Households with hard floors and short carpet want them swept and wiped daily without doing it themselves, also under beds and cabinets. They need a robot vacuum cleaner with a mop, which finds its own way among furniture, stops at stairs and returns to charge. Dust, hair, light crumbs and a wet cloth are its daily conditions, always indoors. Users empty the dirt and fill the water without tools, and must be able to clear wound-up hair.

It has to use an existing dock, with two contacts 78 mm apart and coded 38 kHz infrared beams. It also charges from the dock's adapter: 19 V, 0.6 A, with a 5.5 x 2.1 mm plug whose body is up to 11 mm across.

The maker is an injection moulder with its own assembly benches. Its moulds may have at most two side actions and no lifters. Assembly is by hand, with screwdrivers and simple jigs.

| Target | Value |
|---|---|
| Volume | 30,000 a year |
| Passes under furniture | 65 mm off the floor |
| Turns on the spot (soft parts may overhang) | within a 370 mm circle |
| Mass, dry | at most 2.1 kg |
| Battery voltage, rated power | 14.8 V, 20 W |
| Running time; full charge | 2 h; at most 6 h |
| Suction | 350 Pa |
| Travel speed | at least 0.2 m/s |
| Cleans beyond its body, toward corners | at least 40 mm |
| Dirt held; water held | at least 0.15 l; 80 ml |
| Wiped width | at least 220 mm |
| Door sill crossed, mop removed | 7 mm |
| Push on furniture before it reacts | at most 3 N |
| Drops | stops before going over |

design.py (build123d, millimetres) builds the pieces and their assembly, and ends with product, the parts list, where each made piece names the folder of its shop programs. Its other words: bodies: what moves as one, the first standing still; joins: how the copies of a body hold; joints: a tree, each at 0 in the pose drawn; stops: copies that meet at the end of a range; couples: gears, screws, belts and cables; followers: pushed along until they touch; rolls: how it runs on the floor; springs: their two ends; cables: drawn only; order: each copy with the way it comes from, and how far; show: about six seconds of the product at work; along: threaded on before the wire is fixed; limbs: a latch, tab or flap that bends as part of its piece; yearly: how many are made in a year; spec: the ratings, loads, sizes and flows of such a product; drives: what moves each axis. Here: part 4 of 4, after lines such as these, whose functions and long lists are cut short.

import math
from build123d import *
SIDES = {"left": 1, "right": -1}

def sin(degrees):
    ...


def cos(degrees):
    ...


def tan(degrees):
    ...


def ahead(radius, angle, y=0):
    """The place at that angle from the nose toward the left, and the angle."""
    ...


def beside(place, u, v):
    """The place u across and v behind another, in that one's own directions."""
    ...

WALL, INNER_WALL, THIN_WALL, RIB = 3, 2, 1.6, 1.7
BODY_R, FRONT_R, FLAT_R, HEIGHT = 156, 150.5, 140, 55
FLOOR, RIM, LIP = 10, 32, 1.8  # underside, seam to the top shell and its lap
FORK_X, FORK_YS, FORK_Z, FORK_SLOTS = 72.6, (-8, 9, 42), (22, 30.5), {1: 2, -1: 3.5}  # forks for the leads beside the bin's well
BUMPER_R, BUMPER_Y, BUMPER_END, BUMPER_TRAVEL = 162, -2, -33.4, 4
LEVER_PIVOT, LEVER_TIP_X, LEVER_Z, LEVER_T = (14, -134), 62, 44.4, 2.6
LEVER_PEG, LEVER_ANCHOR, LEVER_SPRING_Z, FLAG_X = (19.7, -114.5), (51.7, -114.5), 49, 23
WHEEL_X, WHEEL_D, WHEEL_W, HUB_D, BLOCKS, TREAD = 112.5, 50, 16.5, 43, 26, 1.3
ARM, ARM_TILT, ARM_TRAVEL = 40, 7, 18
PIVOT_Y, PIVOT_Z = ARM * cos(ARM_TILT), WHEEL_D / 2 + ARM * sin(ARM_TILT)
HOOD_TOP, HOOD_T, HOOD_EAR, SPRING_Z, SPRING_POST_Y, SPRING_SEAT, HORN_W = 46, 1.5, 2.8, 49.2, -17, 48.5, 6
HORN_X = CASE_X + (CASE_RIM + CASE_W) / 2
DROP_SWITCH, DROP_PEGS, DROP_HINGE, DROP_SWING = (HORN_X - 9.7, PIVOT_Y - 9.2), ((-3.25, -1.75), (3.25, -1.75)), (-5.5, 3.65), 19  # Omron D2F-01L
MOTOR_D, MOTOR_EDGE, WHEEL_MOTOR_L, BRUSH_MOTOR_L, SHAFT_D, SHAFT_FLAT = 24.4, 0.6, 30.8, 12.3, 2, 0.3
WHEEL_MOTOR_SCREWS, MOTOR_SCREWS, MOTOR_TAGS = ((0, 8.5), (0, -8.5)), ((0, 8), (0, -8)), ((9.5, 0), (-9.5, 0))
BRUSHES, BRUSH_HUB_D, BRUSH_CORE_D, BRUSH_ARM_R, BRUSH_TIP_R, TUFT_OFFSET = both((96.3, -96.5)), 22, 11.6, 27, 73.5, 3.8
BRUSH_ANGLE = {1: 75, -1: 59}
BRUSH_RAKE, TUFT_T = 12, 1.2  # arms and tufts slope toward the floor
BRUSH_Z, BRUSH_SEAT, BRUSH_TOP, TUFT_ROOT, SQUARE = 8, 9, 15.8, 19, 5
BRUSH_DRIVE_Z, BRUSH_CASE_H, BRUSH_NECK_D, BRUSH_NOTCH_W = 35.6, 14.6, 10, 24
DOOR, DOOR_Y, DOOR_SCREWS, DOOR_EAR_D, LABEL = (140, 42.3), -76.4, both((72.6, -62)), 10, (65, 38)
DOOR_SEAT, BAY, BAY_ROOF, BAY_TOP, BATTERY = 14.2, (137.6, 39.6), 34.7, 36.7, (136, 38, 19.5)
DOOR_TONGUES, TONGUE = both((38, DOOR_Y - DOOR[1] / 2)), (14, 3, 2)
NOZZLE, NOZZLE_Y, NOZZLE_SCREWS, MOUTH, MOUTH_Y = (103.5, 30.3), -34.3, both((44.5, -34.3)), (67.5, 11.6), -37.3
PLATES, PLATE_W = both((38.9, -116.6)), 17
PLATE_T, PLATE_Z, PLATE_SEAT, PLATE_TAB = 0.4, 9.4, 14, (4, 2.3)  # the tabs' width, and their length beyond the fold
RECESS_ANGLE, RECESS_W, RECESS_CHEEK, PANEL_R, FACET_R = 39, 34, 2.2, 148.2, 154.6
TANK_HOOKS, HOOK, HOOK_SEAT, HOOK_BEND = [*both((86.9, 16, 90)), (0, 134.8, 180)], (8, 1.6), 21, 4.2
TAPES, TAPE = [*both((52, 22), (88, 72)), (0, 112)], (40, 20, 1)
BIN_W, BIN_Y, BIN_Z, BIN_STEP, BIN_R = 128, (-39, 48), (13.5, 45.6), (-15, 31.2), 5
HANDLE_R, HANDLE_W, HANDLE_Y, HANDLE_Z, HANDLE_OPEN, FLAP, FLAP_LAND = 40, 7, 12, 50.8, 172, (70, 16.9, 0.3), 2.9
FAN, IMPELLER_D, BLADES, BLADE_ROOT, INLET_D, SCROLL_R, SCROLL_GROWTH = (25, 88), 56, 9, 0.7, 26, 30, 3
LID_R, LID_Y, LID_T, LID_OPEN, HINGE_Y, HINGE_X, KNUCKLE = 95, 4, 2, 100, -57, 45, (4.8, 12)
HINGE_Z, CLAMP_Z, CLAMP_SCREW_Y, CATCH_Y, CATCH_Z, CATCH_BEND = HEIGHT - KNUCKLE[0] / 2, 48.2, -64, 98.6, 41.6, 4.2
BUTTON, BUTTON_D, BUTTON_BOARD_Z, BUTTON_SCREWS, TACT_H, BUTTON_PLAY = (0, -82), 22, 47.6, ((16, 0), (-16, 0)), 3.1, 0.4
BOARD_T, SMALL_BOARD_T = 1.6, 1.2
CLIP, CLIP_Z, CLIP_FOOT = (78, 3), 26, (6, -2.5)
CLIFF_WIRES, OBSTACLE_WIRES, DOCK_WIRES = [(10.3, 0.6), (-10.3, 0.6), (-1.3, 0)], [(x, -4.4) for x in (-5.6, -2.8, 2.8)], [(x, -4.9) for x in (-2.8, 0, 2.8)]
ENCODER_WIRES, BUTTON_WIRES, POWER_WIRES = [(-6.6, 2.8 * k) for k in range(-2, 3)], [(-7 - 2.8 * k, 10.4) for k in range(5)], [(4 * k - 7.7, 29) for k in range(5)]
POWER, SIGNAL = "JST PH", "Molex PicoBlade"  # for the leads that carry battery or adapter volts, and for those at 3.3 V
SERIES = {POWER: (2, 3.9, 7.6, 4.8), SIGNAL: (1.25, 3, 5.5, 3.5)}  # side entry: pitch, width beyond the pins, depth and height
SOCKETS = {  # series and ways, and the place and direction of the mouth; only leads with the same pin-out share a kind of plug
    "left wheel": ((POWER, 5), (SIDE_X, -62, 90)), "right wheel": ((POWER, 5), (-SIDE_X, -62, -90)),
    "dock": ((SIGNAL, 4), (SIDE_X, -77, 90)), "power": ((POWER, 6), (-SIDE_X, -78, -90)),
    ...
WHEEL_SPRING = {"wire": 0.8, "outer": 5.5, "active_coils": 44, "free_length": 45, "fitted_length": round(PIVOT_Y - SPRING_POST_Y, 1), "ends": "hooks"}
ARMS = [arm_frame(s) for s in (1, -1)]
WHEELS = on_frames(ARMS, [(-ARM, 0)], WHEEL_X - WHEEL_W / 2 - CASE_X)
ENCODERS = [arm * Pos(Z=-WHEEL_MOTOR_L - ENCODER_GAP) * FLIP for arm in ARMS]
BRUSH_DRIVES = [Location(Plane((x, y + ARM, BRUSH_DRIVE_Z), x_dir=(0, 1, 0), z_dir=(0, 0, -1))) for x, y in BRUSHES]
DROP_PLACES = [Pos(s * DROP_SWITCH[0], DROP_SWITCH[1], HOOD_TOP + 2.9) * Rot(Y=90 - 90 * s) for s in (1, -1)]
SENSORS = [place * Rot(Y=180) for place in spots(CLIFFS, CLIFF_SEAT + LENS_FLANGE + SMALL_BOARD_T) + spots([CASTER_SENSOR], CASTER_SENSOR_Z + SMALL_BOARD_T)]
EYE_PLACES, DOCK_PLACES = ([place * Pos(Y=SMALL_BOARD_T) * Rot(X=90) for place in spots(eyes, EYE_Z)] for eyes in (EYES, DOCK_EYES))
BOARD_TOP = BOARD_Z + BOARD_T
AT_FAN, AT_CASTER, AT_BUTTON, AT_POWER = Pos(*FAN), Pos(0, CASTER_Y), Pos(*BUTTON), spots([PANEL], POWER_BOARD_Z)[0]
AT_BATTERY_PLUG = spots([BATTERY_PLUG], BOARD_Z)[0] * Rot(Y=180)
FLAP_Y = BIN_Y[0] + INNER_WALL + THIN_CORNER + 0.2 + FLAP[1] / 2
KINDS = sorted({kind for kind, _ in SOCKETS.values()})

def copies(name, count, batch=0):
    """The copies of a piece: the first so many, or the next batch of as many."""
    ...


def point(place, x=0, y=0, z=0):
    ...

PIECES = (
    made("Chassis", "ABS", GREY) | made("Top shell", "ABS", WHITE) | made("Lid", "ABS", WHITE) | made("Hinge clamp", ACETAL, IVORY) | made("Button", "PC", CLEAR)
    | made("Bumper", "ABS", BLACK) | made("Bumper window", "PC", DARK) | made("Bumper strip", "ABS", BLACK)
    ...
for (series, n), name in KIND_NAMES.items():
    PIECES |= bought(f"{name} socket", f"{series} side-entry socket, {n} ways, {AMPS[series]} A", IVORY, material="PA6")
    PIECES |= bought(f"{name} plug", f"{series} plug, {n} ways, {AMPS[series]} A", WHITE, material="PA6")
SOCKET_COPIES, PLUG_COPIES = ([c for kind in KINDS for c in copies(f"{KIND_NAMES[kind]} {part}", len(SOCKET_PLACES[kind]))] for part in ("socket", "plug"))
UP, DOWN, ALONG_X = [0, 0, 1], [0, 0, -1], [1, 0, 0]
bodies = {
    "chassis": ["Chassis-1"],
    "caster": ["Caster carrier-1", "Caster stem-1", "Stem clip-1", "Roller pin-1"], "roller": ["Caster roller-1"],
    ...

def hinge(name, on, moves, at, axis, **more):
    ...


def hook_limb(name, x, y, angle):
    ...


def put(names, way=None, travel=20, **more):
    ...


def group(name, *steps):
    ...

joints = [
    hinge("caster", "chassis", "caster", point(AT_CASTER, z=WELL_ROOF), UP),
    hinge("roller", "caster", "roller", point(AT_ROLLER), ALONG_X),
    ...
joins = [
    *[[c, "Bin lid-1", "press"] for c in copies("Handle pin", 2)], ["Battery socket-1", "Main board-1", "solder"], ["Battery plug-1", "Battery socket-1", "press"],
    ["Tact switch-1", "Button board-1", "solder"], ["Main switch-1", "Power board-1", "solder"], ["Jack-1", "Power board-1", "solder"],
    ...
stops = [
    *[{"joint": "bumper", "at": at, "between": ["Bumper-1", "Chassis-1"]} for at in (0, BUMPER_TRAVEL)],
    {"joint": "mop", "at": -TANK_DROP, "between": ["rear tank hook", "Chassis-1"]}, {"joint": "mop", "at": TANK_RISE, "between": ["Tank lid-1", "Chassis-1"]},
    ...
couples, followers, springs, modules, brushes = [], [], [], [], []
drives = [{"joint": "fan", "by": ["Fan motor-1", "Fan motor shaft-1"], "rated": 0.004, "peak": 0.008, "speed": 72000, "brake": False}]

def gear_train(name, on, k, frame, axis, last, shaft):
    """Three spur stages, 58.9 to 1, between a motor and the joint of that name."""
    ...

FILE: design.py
for (side, s), k in zip(SIDES.items(), (1, 2)):
    Side, arm, wheel, brush, lever, out, inward = side.title(), f"{side} arm", f"{side} wheel", f"{side} brush", f"{side} lever", (s, 0, 0), (-s, 0, 0)
    case, cover, hood, hub, core = (f"{Side} {name}-1" for name in ("gear case", "gear cover", "wheel hood", "brush hub", "brush core"))
    bushes, tufts, motor_screws = copies("Axle bush", 2, k - 1), copies("Tuft", 3, k - 1), copies("Wheel motor screw", 2, k - 1)
    # Wheel module
    bodies[arm] = [case, cover, f"Wheel motor-{k}", f"Encoder board-{k}", *bushes, *motor_screws, *copies("Gear pin", 2, k - 1), *copies("Case screw", 4, k - 1)]
    bodies[wheel] = [f"Wheel hub-{k}", f"Tyre-{k}", f"Wheel axle-{k}", f"Axle gear-{k}"]
    bodies[f"{side} drop"] = [f"Drop lever-{k}"]
    joints.append(hinge(f"{side} suspension", "chassis", arm, point(ARMS[k - 1]), ALONG_X, range=[0, ARM_TRAVEL], holds_by="load", lifted=True))  # the robot's weight holds it on its stop against 5 N of spring
    joints.append(hinge(wheel, arm, wheel, point(WHEELS[k - 1], z=WHEEL_W / 2), ALONG_X))
    joints.append(hinge(f"{side} drop", "chassis", f"{side} drop", point(DROP_PLACES[k - 1], *DROP_HINGE), (0, 0, -s), range=[0, DROP_SWING + 1]))  # trips once the wheel hangs about 9 of its 12 mm out
    gear_train(wheel, arm, k, ARMS[k - 1], ALONG_X, f"Axle gear-{k}", [f"Wheel motor shaft-{k}", f"Encoder magnet-{k}"])
    drives.append({"joint": wheel, "by": [f"Wheel motor-{k}", f"Wheel motor shaft-{k}"], "rated": 0.07, "peak": 0.25, "speed": 600, "brake": False})
    stops += [{"joint": f"{side} suspension", "at": angle, "between": [cover, hood]} for angle in (0, ARM_TRAVEL)]
    followers.append({"joint": f"{side} drop", "between": [f"Drop lever-{k}", cover], "toward": -1})
    springs.append({"copy": f"Wheel spring-{k}", "from": [arm, [s * HORN_X, PIVOT_Y - 1.6, SPRING_Z]], "to": ["chassis", [s * HORN_X, PIVOT_Y - 1.6 - WHEEL_SPRING["fitted_length"], SPRING_Z]]})
    joins += [[c, case, "press"] for c in bushes] + [[f"Encoder board-{k}", f"Wheel motor-{k}", "solder"], [f"Tyre-{k}", f"Wheel hub-{k}", "overmould"]]
    joins += [[f"{c}-{k}", f"Wheel motor shaft-{k}", how] for c, how in (("Pinion", "press"), ("Encoder magnet", "glue"))] + [[f"{c}-{k}", f"Wheel axle-{k}", "press"] for c in ("Wheel hub", "Axle gear")]
    modules += [
        group(f"{side} wheel module",
              put(case), put(bushes[0], inward), put(bushes[1], out),
              group(f"{side} wheel motor", put([f"Wheel motor-{k}", f"Wheel motor shaft-{k}"]), put(f"Pinion-{k}", out), put(f"Encoder board-{k}", inward), put(f"Encoder magnet-{k}", inward)),
              put(f"@{side} wheel motor", inward, 35), put(motor_screws, out), put(copies("Gear pin", 2, k - 1), out), put(f"First gear-{k}", out), put(f"Second gear-{k}", out),
              put(f"Axle gear-{k}", out), put(f"Wheel axle-{k}", out, 35),
              group(f"{side} tyred wheel", put(f"Wheel hub-{k}"), put(f"Tyre-{k}", inward)), put(f"@{side} tyred wheel", inward, 60),
              put(cover, out), put(copies("Case screw", 4, k - 1), out)),
        put(f"@{side} wheel module", UP, 60), put(hood, UP, 40), put(copies("Hood screw", 6)[k - 1::2], UP, 30),
        put([f"Drop switch-{k}", f"Drop lever-{k}"], UP), put(f"Wheel spring-{k}", UP), put(f"Spring screw-{k}", UP)]
    # Side brush
    bodies[brush] = [f"Brush gear-{k}", core, hub, *tufts, f"Brush screw-{k}"]
    joints.append(hinge(brush, "chassis", brush, (*BRUSHES[k - 1], BRUSH_TOP), (0, 0, -s)))
    gear_train(brush, "chassis", k + 2, BRUSH_DRIVES[k - 1], (0, 0, -s), f"Brush gear-{k}", [f"Brush motor shaft-{k}"])
    drives.append({"joint": brush, "by": [f"Brush motor-{k}", f"Brush motor shaft-{k}"], "rated": 0.025, "peak": 0.1, "speed": 900, "brake": False})
    # The square carries the brush's torque; its screw only holds it up, and locks itself in the nylon.
    joins += [[f"Pinion-{k + 2}", f"Brush motor shaft-{k}", "press"], *[[hub, c, "overmould"] for c in [core, *tufts]]]
    modules += [
        group(f"{side} brush drive",
              put(f"Brush case-{k}"), put(f"Brush gear-{k}", UP, 30), put(copies("Gear pin", 2, k + 1), UP), put(f"Second gear-{k + 2}", UP), put(f"First gear-{k + 2}", UP),
              group(f"{side} brush motor", put([f"Brush motor-{k}", f"Brush motor shaft-{k}"]), put(f"Pinion-{k + 2}", DOWN), put(f"Brush cover-{k}", DOWN), put(copies("Brush motor screw", 2, k - 1), DOWN)),
              put(f"@{side} brush motor", UP), put(copies("Brush cover screw", 3, k - 1), UP)),
        put(f"@{side} brush drive", UP, 50), put(copies("Brush drive screw", 2, k - 1), UP, 35)]
    brushes += [group(f"{side} side brush", put(core), put(hub, UP), *[put(c, (cos(BRUSH_ANGLE[s] + 120 * n), sin(BRUSH_ANGLE[s] + 120 * n), -tan(BRUSH_RAKE))) for n, c in enumerate(tufts)]),
                put(f"@{side} side brush", DOWN), put(f"Brush screw-{k}", DOWN)]
    # Bumper lever
    bodies[lever] = [f"{Side} bumper lever-1"]
    joints.append(hinge(lever, "chassis", lever, (s * LEVER_PIVOT[0], LEVER_PIVOT[1], LEVER_Z), (0, 0, s), range=[0, 5.5]))
    followers.append({"joint": lever, "between": [f"{Side} bumper lever-1", "Bumper-1"], "toward": -1})
    springs.append({"copy": f"Lever spring-{k}", "from": [lever, [s * (LEVER_PEG[0] - 1), LEVER_PEG[1], LEVER_SPRING_Z]], "to": ["chassis", [s * (LEVER_ANCHOR[0] + 1), LEVER_ANCHOR[1], LEVER_SPRING_Z]]})

inboard = [sin(RECESS_ANGLE), -cos(RECESS_ANGLE), 0]
leads = [(name, place[2]) for kind in KINDS for name, (its, place) in SOCKETS.items() if its == kind]
plug_in = {name: {"put": [c], "path": [[5 * sin(angle), -5 * cos(angle), 0], [0, 0, 20]]} for c, (name, angle) in zip(PLUG_COPIES, leads)}
order = [
    put("Chassis-1"), put(copies("Charging plate", 2), DOWN), put(copies("Battery pad", 2), DOWN, 30), put(copies("Cable clip", 2), UP, 40), put(copies("Clip screw", 2), UP, 40),
    *[step for k in range(1, 5) for step in (group(f"cliff eye {k}", put(f"Cliff holder-{k}"), put(f"Cliff window-{k}", DOWN)), put(f"@cliff eye {k}", UP, 50))],
    put(copies("Cliff board", 5), UP, 45), put(copies("Sensor screw", 5), UP, 45),
    group("caster", put("Caster carrier-1"), put("Caster stem-1", DOWN, 40), group("roller", put("Caster roller-1"), put("Roller pin-1", ALONG_X, 35)), put("@roller", DOWN)),
    put("@caster", DOWN, 40), {"put": ["Stem clip-1"], "path": [[-6, 0, 0], [0, 0, 25]]},
    group("power inlet", put("Power board-1"), put(["Main switch-1", "Rocker-1"], UP), put("Jack-1", UP)),
    {"put": ["@power inlet"], "path": [[7 * v for v in inboard], [0, 0, 45]]}, put(copies("Power screw", 2), UP, 40),
    *modules,
    group("fan", put("Scroll-1"), put(copies("Fan grommet", 3), DOWN), put(["Fan motor-1", "Fan motor shaft-1"], DOWN), put(copies("Fan motor screw", 2), UP), put("Impeller-1", UP),
          put("Fan cover-1", UP), put(copies("Fan cover screw", 3), UP), put("Air duct-1", UP), put(copies("Duct screw", 2), UP), put("Outlet gasket-1", (0, -1, 0))),
    put("@fan", UP, 45), put(copies("Fan screw", 3), UP, 35),
    group("main board", put("Main board-1"), put(SOCKET_COPIES + copies("Optical switch", 2), UP), put("Battery socket-1", DOWN)), put("@main board", UP), put(copies("Board screw", 4), UP),
    *[step for name, step in plug_in.items() if name not in ("bumper", "dock", "button")],
    put(["Left bumper lever-1", "Right bumper lever-1"], UP), put(copies("Lever screw", 2), UP), put(copies("Lever spring", 2), UP),
    group("bumper", put("Bumper-1"), put(copies("Obstacle board", 3) + copies("Dock board", 2), DOWN, 40), put("Bumper window-1", (0, -1, 0))),
    plug_in["bumper"], plug_in["dock"], put("@bumper", UP, 50),  # the levers wait on their stops, and the sleeves locate the bumper
    group("bin", put("Bin-1"), put("Inlet gasket-1", DOWN), put("Flap-1", UP),
          group("filter", put("Filter frame-1"), put("Screen-1", (0, 1, 0)), put("HEPA filter-1", (0, 1, 0)), put("Filter gasket-1", (0, 1, 0))), put("@filter", UP, 40),
          group("bin lid", put("Bin lid-1"), put("Lid gasket-1", DOWN), put("Bin handle-1", UP), put("Handle pin-1", ALONG_X, 35), put("Handle pin-2", (-1, 0, 0), 35)), put("@bin lid", UP)),
    put("@bin", UP, 45),
    group("top", put("Top shell-1"), put("Lid-1", UP), *[{"put": [f"Hinge pin-{k}"], "path": [[s * 17, 0, 0], [0, 0, -30]]} for k, s in ((1, 1), (2, -1))],
          put(copies("Hinge clamp", 2), DOWN, 30), put(copies("Clamp screw", 2), DOWN, 30), put("Button-1", DOWN, 30),
          group("button board", put("Button board-1"), put(["Tact switch-1", "Tact plunger-1"], UP)), put("@button board", DOWN, 30), put(copies("Button screw", 2), DOWN, 30)),
    plug_in["button"], put("@top", UP, 35), put(copies("Shell screw", 6), DOWN, 50),
    put("Bumper strip-1", DOWN), put(copies("Strip screw", 6), DOWN),
    {"put": ["Battery plug-1"], "path": [[6, 0, 0], [0, 0, -40]]}, put("Battery-1", DOWN, 30),
    {"put": ["Battery door-1"], "turn": {"at": [0, DOOR_TONGUES[0][1], DOOR_SEAT - TONGUE[2]], "axis": [-1, 0, 0], "angle": 9}, "path": [[0, 4 * cos(9), -4 * sin(9)], [0, 0, -20]]},
    put(copies("Door screw", 2), DOWN), put("Label-1", DOWN),
    group("nozzle", put("Nozzle plate-1"), put("Scraper lip-1", DOWN)), put("@nozzle", DOWN), put(copies("Nozzle screw", 2), DOWN),
    *brushes,
    group("mop", put("Tank tray-1"), put("Tank lid-1", UP), put(copies("Wick", 2), DOWN), put("Filler plug-1", UP),
          group("cloth", put("Cloth-1"), put(copies("Hook tape", len(TAPES)), UP)), put("@cloth", DOWN)),
    put("@mop", DOWN, 25),
]

# Wiring
#
# Rails: BATTERY, 14.8 V (12 to 16.8) from the pack behind its protection board and the 2 A slow fuse at its socket; VM, the same behind the main switch on the power board, 1.4 A running;
#   ADAPTER, 19 V 0.6 A from the jack or the two plates, each behind a diode; +3V3, 0.5 A by a step-down converter on VM.
# Charger: a CN3704 on ADAPTER, which needs no controller: it wakes a flat pack with 86 mA, then gives 0.57 A up to 16.8 V within 1%, and stops when the pack is full, hot or cold.
# Wheel motors: one DRV8870 bridge each, limited to 0.4 A, which is 0.25 N m at the wheel and all that its gears may carry; "wheel" leads, which also carry the Hall sensor's supply and pulses.
# Brush motors (0.1 A, pulsed down to 12 V) and fan (0.5 A): one AO3400A switch with its diode each; "brush" and "fan" leads.
#   Each brush has a shunt and an analogue input: the controller holds it to 0.18 A, which is 0.1 N m, and stops it after a second there.
# Four cliff boards, the caster's board and three obstacle boards: pulsed 3.3 V and one analogue input each; "cliff", "caster" and "bumper" leads.
# Two dock boards look ahead through the bumper's window, 45 apart: one input each; the robot homes by keeping each in its own coded beam of the dock; "dock" lead.
# Drop switches: one input each, which stops all motors unless that wheel is reversing under load, which swings its arm out too; "drop" leads.
# The bumper's two optical switches stand on the main board. At rest the controller switches all infrared lamps and the Wi-Fi module off.
# Start key, lamp and the remote's receiver: "button" lead. The main switch cuts VM, and with it every drive; "power" lead.
# Plugs: JST PH with 2 ways for brushes and fan, 3 for the pack, 4 for the plates, 5 for the wheels and 6 for the power board; all 3.3 V leads take the smaller PicoBlade,
#   so that a swapped lead never brings battery or adapter volts to a sensor or an input.
# The pack unplugs from the underside of the main board, through the bay's roof. The sounder on the main board is heard through the gap round the bumper.

CORE, POWER_CORE = 0.9, 1.2
COLOURS = {2: ("red", "black"), 3: ("red", "yellow", "black"), 4: ("red", "orange", "yellow", "black"), 5: ("red", "orange", "yellow", "white", "black")}


def wire(d, colour, corners):
    """A core along those corners, rounded to more than three diameters. A corner that is not on the chassis names its body last."""
    points, on = [Vector(*c[:3]) for c in corners], [c[3] if len(c) > 3 else "chassis" for c in corners]
    ways = [(b - a).normalized() for a, b in zip(points, points[1:])]
    stations = [(on[0], points[0], ways[0])]
    for before, corner, after, body, u, v in zip(points, points[1:], points[2:], on[1:], ways, ways[1:]):
        half = u.get_angle(v) / 2
        cut = max(3.4 * d * sin(half) / cos(half), min(0.3 * (corner - before).length, 0.3 * (after - corner).length, 10))
        middle = [(body, corner + (v - u) * cut / (2 + 2 * cos(half)), (u + v).normalized())] if half > 25 else []
        stations += [(body, corner - u * cut, u), *middle, (body, corner + v * cut, v)]
    stations.append((on[-1], points[-1], ways[-1]))
    return {"d": d, "finish": f"{colour} plastic", "through": [[body, [round(v, 2) for v in at], [round(v, 3) for v in way]] for body, at, way in stations]}


def lead(name, bundle, tails, d=CORE, straight=5):
    """The cores of a lead: out of the plug, side by side round the bundle's corners, then each along its own tail."""
    ((series, ways), place), cores = SOCKETS[name], len(tails)
    pitch, _, _, height = SERIES[series]
    middle, z = beside(place, -pitch * ((ways - cores) % 2) / 2, 0), BOARD_TOP + height / 2  # the outer ways stay empty where there are more ways than cores
    corners = [Vector(*beside(middle, 0, -2 - straight)[:2], z), *[Vector(*c) for c in bundle]]
    for k, (colour, tail) in enumerate(zip(COLOURS[cores], tails)):
        path = [(*beside(middle, pitch * (k - (cores - 1) / 2), -2 - v)[:2], z) for v in (0, straight)]
        if bundle:
            at = Plane(corners[0], z_dir=corners[1] - corners[0]).from_local_coords(ahead(0.52 * d / sin(180 / cores), 360 * k / cores)[:2])
            for a, b, c in zip(corners, corners[1:], corners[2:] + [2 * corners[-1] - corners[-2]]):
                u, mitre = (b - a).normalized(), (b - a).normalized() + (c - b).normalized()
                at += u * (b - at).dot(mitre) / u.dot(mitre)
                path.append(tuple(at))
        cables.append(wire(d, colour, path + tail))


def into(place, holes, face, length, body="chassis"):
    """The tails of cores that run square into a board's holes, from its back (0) or from the face at that height."""
    return [[(*point(place, *hole, face + (v if face else -v)), body) for v in (length, 0)] for hole in holes]


def round_bumper(start, end, z):
    """Corners inside the bumper, from one angle from the nose toward another."""
    steps = max(round(abs(end - start) / 14), 1)
    return [(*ahead(145, start + (end - start) * k / steps, BUMPER_Y)[:2], z, "bumper") for k in range(steps)]


cables = []
for (side, s), k in zip(SIDES.items(), (0, 1)):
    flip = lambda *corners: [(s * x, y, z) for x, y, z in corners]
    tag_x, tag_z = BRUSHES[0][0] - 0.75, BRUSH_DRIVE_Z + BRUSH_MOTOR_L + 1.3
    tags = [BRUSHES[0][1] + ARM - s * u for u, _ in MOTOR_TAGS]
    pins = [(DROP_SWITCH[0] + u, DROP_SWITCH[1] - 6.2, HOOD_TOP + 2.9) for u in (-5.08, 0)]
    lead(f"{side} wheel", flip((CLIP[0], -42, 41), (CLIP[0], CLIP[1] - 14, CLIP_Z), (CLIP[0], CLIP[1] + 12, CLIP_Z)), into(ENCODERS[k], ENCODER_WIRES, SMALL_BOARD_T, 10, f"{side} arm"), straight=11)
    lead(f"{side} brush", flip((76, -79, tag_z)), [flip((82, y, tag_z), (tag_x, y, tag_z)) for y in tags], straight=7)
    lead(f"{side} side cliff", flip((98, -99, 40), (119, -76, 39), (125, -60, 36)), into(SENSORS[2 + k], CLIFF_WIRES, 0, 9), straight=10)
    lead(f"{side} front cliff", [], into(SENSORS[k], CLIFF_WIRES, 0, 12), straight=6)
    lead(f"{side} drop", flip((52, -47.5, 46), (FORK_X, -47.5, 44), (FORK_X, -20, FORK_Z[0] + 4.6), (FORK_X, 18, FORK_Z[0] + 4.6), (92, 20, 47.5), (108, 18.4, 48.9)),
         [flip((x, y - 4.2 - 1.4 * n, z), (x, y, z)) for n, (x, y, z) in enumerate(pins)], straight=4.5)
pack_r, (pack_pitch, _, _, pack_plug_h) = BATTERY[2] / 2, SERIES[POWER]
for k, colour in enumerate(COLOURS[3]):  # the pack's own lead lies along its upper rear edge, so that the pack drops out before it is unplugged
    on_pack, beside_pack = ((DOOR_Y + BATTERY[1] / 2 - pack_r + r * cos(46 - 7 * k), DOOR_SEAT + pack_r + r * sin(46 - 7 * k)) for r in (pack_r, pack_r + 1.5))
    x, y, z = point(AT_BATTERY_PLUG, pack_pitch * (k - 1), -2, pack_plug_h / 2)
    turn = x + 8 + pack_pitch * k
    cables.append(wire(POWER_CORE, colour, [(x, y, z), (turn, y, z), (turn, beside_pack[0], BAY_ROOF - 0.5), (48, *beside_pack), (-52, *beside_pack), (-64, *on_pack)]))
lead("power", [(-79, -60, 37), (-FORK_X, -22, FORK_Z[0] + 1.8), (-FORK_X, 50, FORK_Z[0] + 1.8), (-74, 72, 34)], into(AT_POWER, POWER_WIRES, BOARD_T, 11), POWER_CORE, 12)
lead("fan", [(42, -46, 38.5), (FORK_X, -46, 38.5), (FORK_X, -22, FORK_Z[0] + 1.2), (FORK_X, 58, FORK_Z[0] + 1.2), (58, 64, 22)],
     [[(FAN[0] + u + 21, FAN[1] - 14 + u, 22), (FAN[0] + u + 11.6, FAN[1] - 7.6 + 1.5 * u, 21.5)] for u in (0.6, -0.6)], straight=5)
tab_x, tab_y, tab_z = PLATES[0][0], PLATES[0][1] + PLATE_W / 2 - 2, PLATE_SEAT + INNER_WALL + PLATE_T
lead("plates", [], [[(-41, -119, 32), (-tab_x, tab_y, 25), (-tab_x, tab_y, tab_z)],
                    [(-39, -119, 37), (-33, -94, BAY_TOP + 1), (33, -94, BAY_TOP + 1), (tab_x, tab_y, 35), (tab_x, tab_y, tab_z)]], straight=6)
CASTER_LOOPS = [(-11, -122), (11, -122), (10, -119)]  # each core turns down beside the caster's stem, clear of it and of its clip
lead("caster", [], [[(*loop, BOARD_TOP + 1.4), point(SENSORS[4], *hole)] for loop, hole in zip(CASTER_LOOPS, CLIFF_WIRES)], straight=9)
lead("button", [(-20, -47.5, 21), (6, -47.5, 21), (6, -47.5, 48.4), (0, -57, 48.4)],  # its loop lets the top shell be lifted and unplugged
     [[(x, y + 8.5 - 0.3 * k, 50.9), (x, y, 50.9), (x, y, z)] for k, (x, y, z) in enumerate(point(AT_BUTTON, *hole, BUTTON_BOARD_Z) for hole in BUTTON_WIRES)], straight=4.5)
middle, left, right = (into(place, OBSTACLE_WIRES, 0, 6.5, "bumper") for place in EYE_PLACES)
lead("bumper", [(47, -129, 39)], [round_bumper(15, 0, 37) + middle[0], round_bumper(15, 0, 38) + middle[1], round_bumper(24, 35, 37) + left[1], round_bumper(15, -35, 40) + right[1], round_bumper(15, 0, 39) + middle[2]], straight=6)
for k, colour in ((0, "red"), (2, "black")):  # the lamps' supply and the ground loop on to the outer obstacle boards
    cables += [wire(CORE, colour, middle[k][::-1] + round_bumper(s * 9, s * 35, 35 + k / 2) + board[k]) for s, board in ((1, left), (-1, right))]
left, right = (into(place, DOCK_WIRES, 0, 5, "bumper") for place in DOCK_PLACES)
lead("dock", [(76, -104, 38), (74, -122, 37)], [round_bumper(22, 8, 41) + left[0], round_bumper(22, 8, 42) + left[1], round_bumper(22, -8, 43) + right[1], round_bumper(22, 8, 40) + left[2]], straight=7)
for k, colour in ((0, "red"), (2, "black")):  # supply and ground loop on to the right dock board
    cables.append(wire(CORE, colour, left[k][::-1] + round_bumper(0, -8, 34 + k / 2) + right[k]))

product = {
    "name": "Robot vacuum cleaner with mop",
    "yearly": 30000,
    "pieces": PIECES, "bodies": bodies, "joins": joins, "joints": joints, "stops": stops, "couples": couples, "followers": followers, "springs": springs,
    "limbs": [
        {"name": "catch", "of": "Lid-1", "box": [[-6, CATCH_Y - 2, CATCH_Z - 3.5], [6, CATCH_Y + 1.5, HEIGHT - LID_T - 0.3]], "at": [0, CATCH_Y - 0.7, HEIGHT - LID_T], "axis": [-1, 0, 0], "range": [0, CATCH_BEND]},
        {"name": "flap", "of": "Flap-1", "box": [[-FLAP[0] / 2 - 1, FLAP_LAND - FLAP[1] / 2, -1], [FLAP[0] / 2 + 1, FLAP[1] / 2 + 1, 1]], "at": [0, FLAP_Y + FLAP_LAND - FLAP[1] / 2, BIN_STEP[1] + INNER_WALL + FLAP[2] / 2], "axis": ALONG_X, "range": [0, 45]},
        *[hook_limb(name, *place) for name, place in zip(("left", "right", "rear"), TANK_HOOKS)],
    ],
    "drives": drives,
    "rolls": {"along": [0, -1, 0], "wheels": [["left wheel", "Tyre-1"], ["right wheel", "Tyre-2"], ["roller", "Caster roller-1"]]},
    "cables": cables, "order": order,
    "show": [
        {"move": {"button": 0.3}, "seconds": 0.2}, {"move": {"button": 0}, "light": True, "seconds": 0.2},
        {"move": {"roll": 400, "left brush": 1440, "right brush": 1440, "fan": 7200}, "seconds": 2, "steady": True},
        {"move": {"bumper": BUMPER_TRAVEL}, "seconds": 0.2}, {"move": {"bumper": 0}, "seconds": 0.2},
        {"move": {"roll": 200, "caster": 180, "left brush": 2160, "right brush": 2160, "fan": 10800}, "seconds": 1.2, "steady": True},
        {"move": {"catch": CATCH_BEND}, "seconds": 0.1}, {"move": {"lid": LID_OPEN}, "seconds": 0.8}, {"move": {"handle": 90}, "seconds": 0.4}, {"move": {"bin": 45}, "seconds": 0.8},
    ],
    "spec": {
        "size": [None, None, HEIGHT], "grams": 1850,
        "volts": 14.8, "watts": 20, "run_hours": 2,
        "flows": [{"of": "air", "bar": 0.0035, "in": [3.5, MOUTH_Y, FLOOR + 2], "out": [FAN[0] - 30, FAN[1] + 31, 30], "open": {"flap": 45}, "bore": 5}],
    },
}
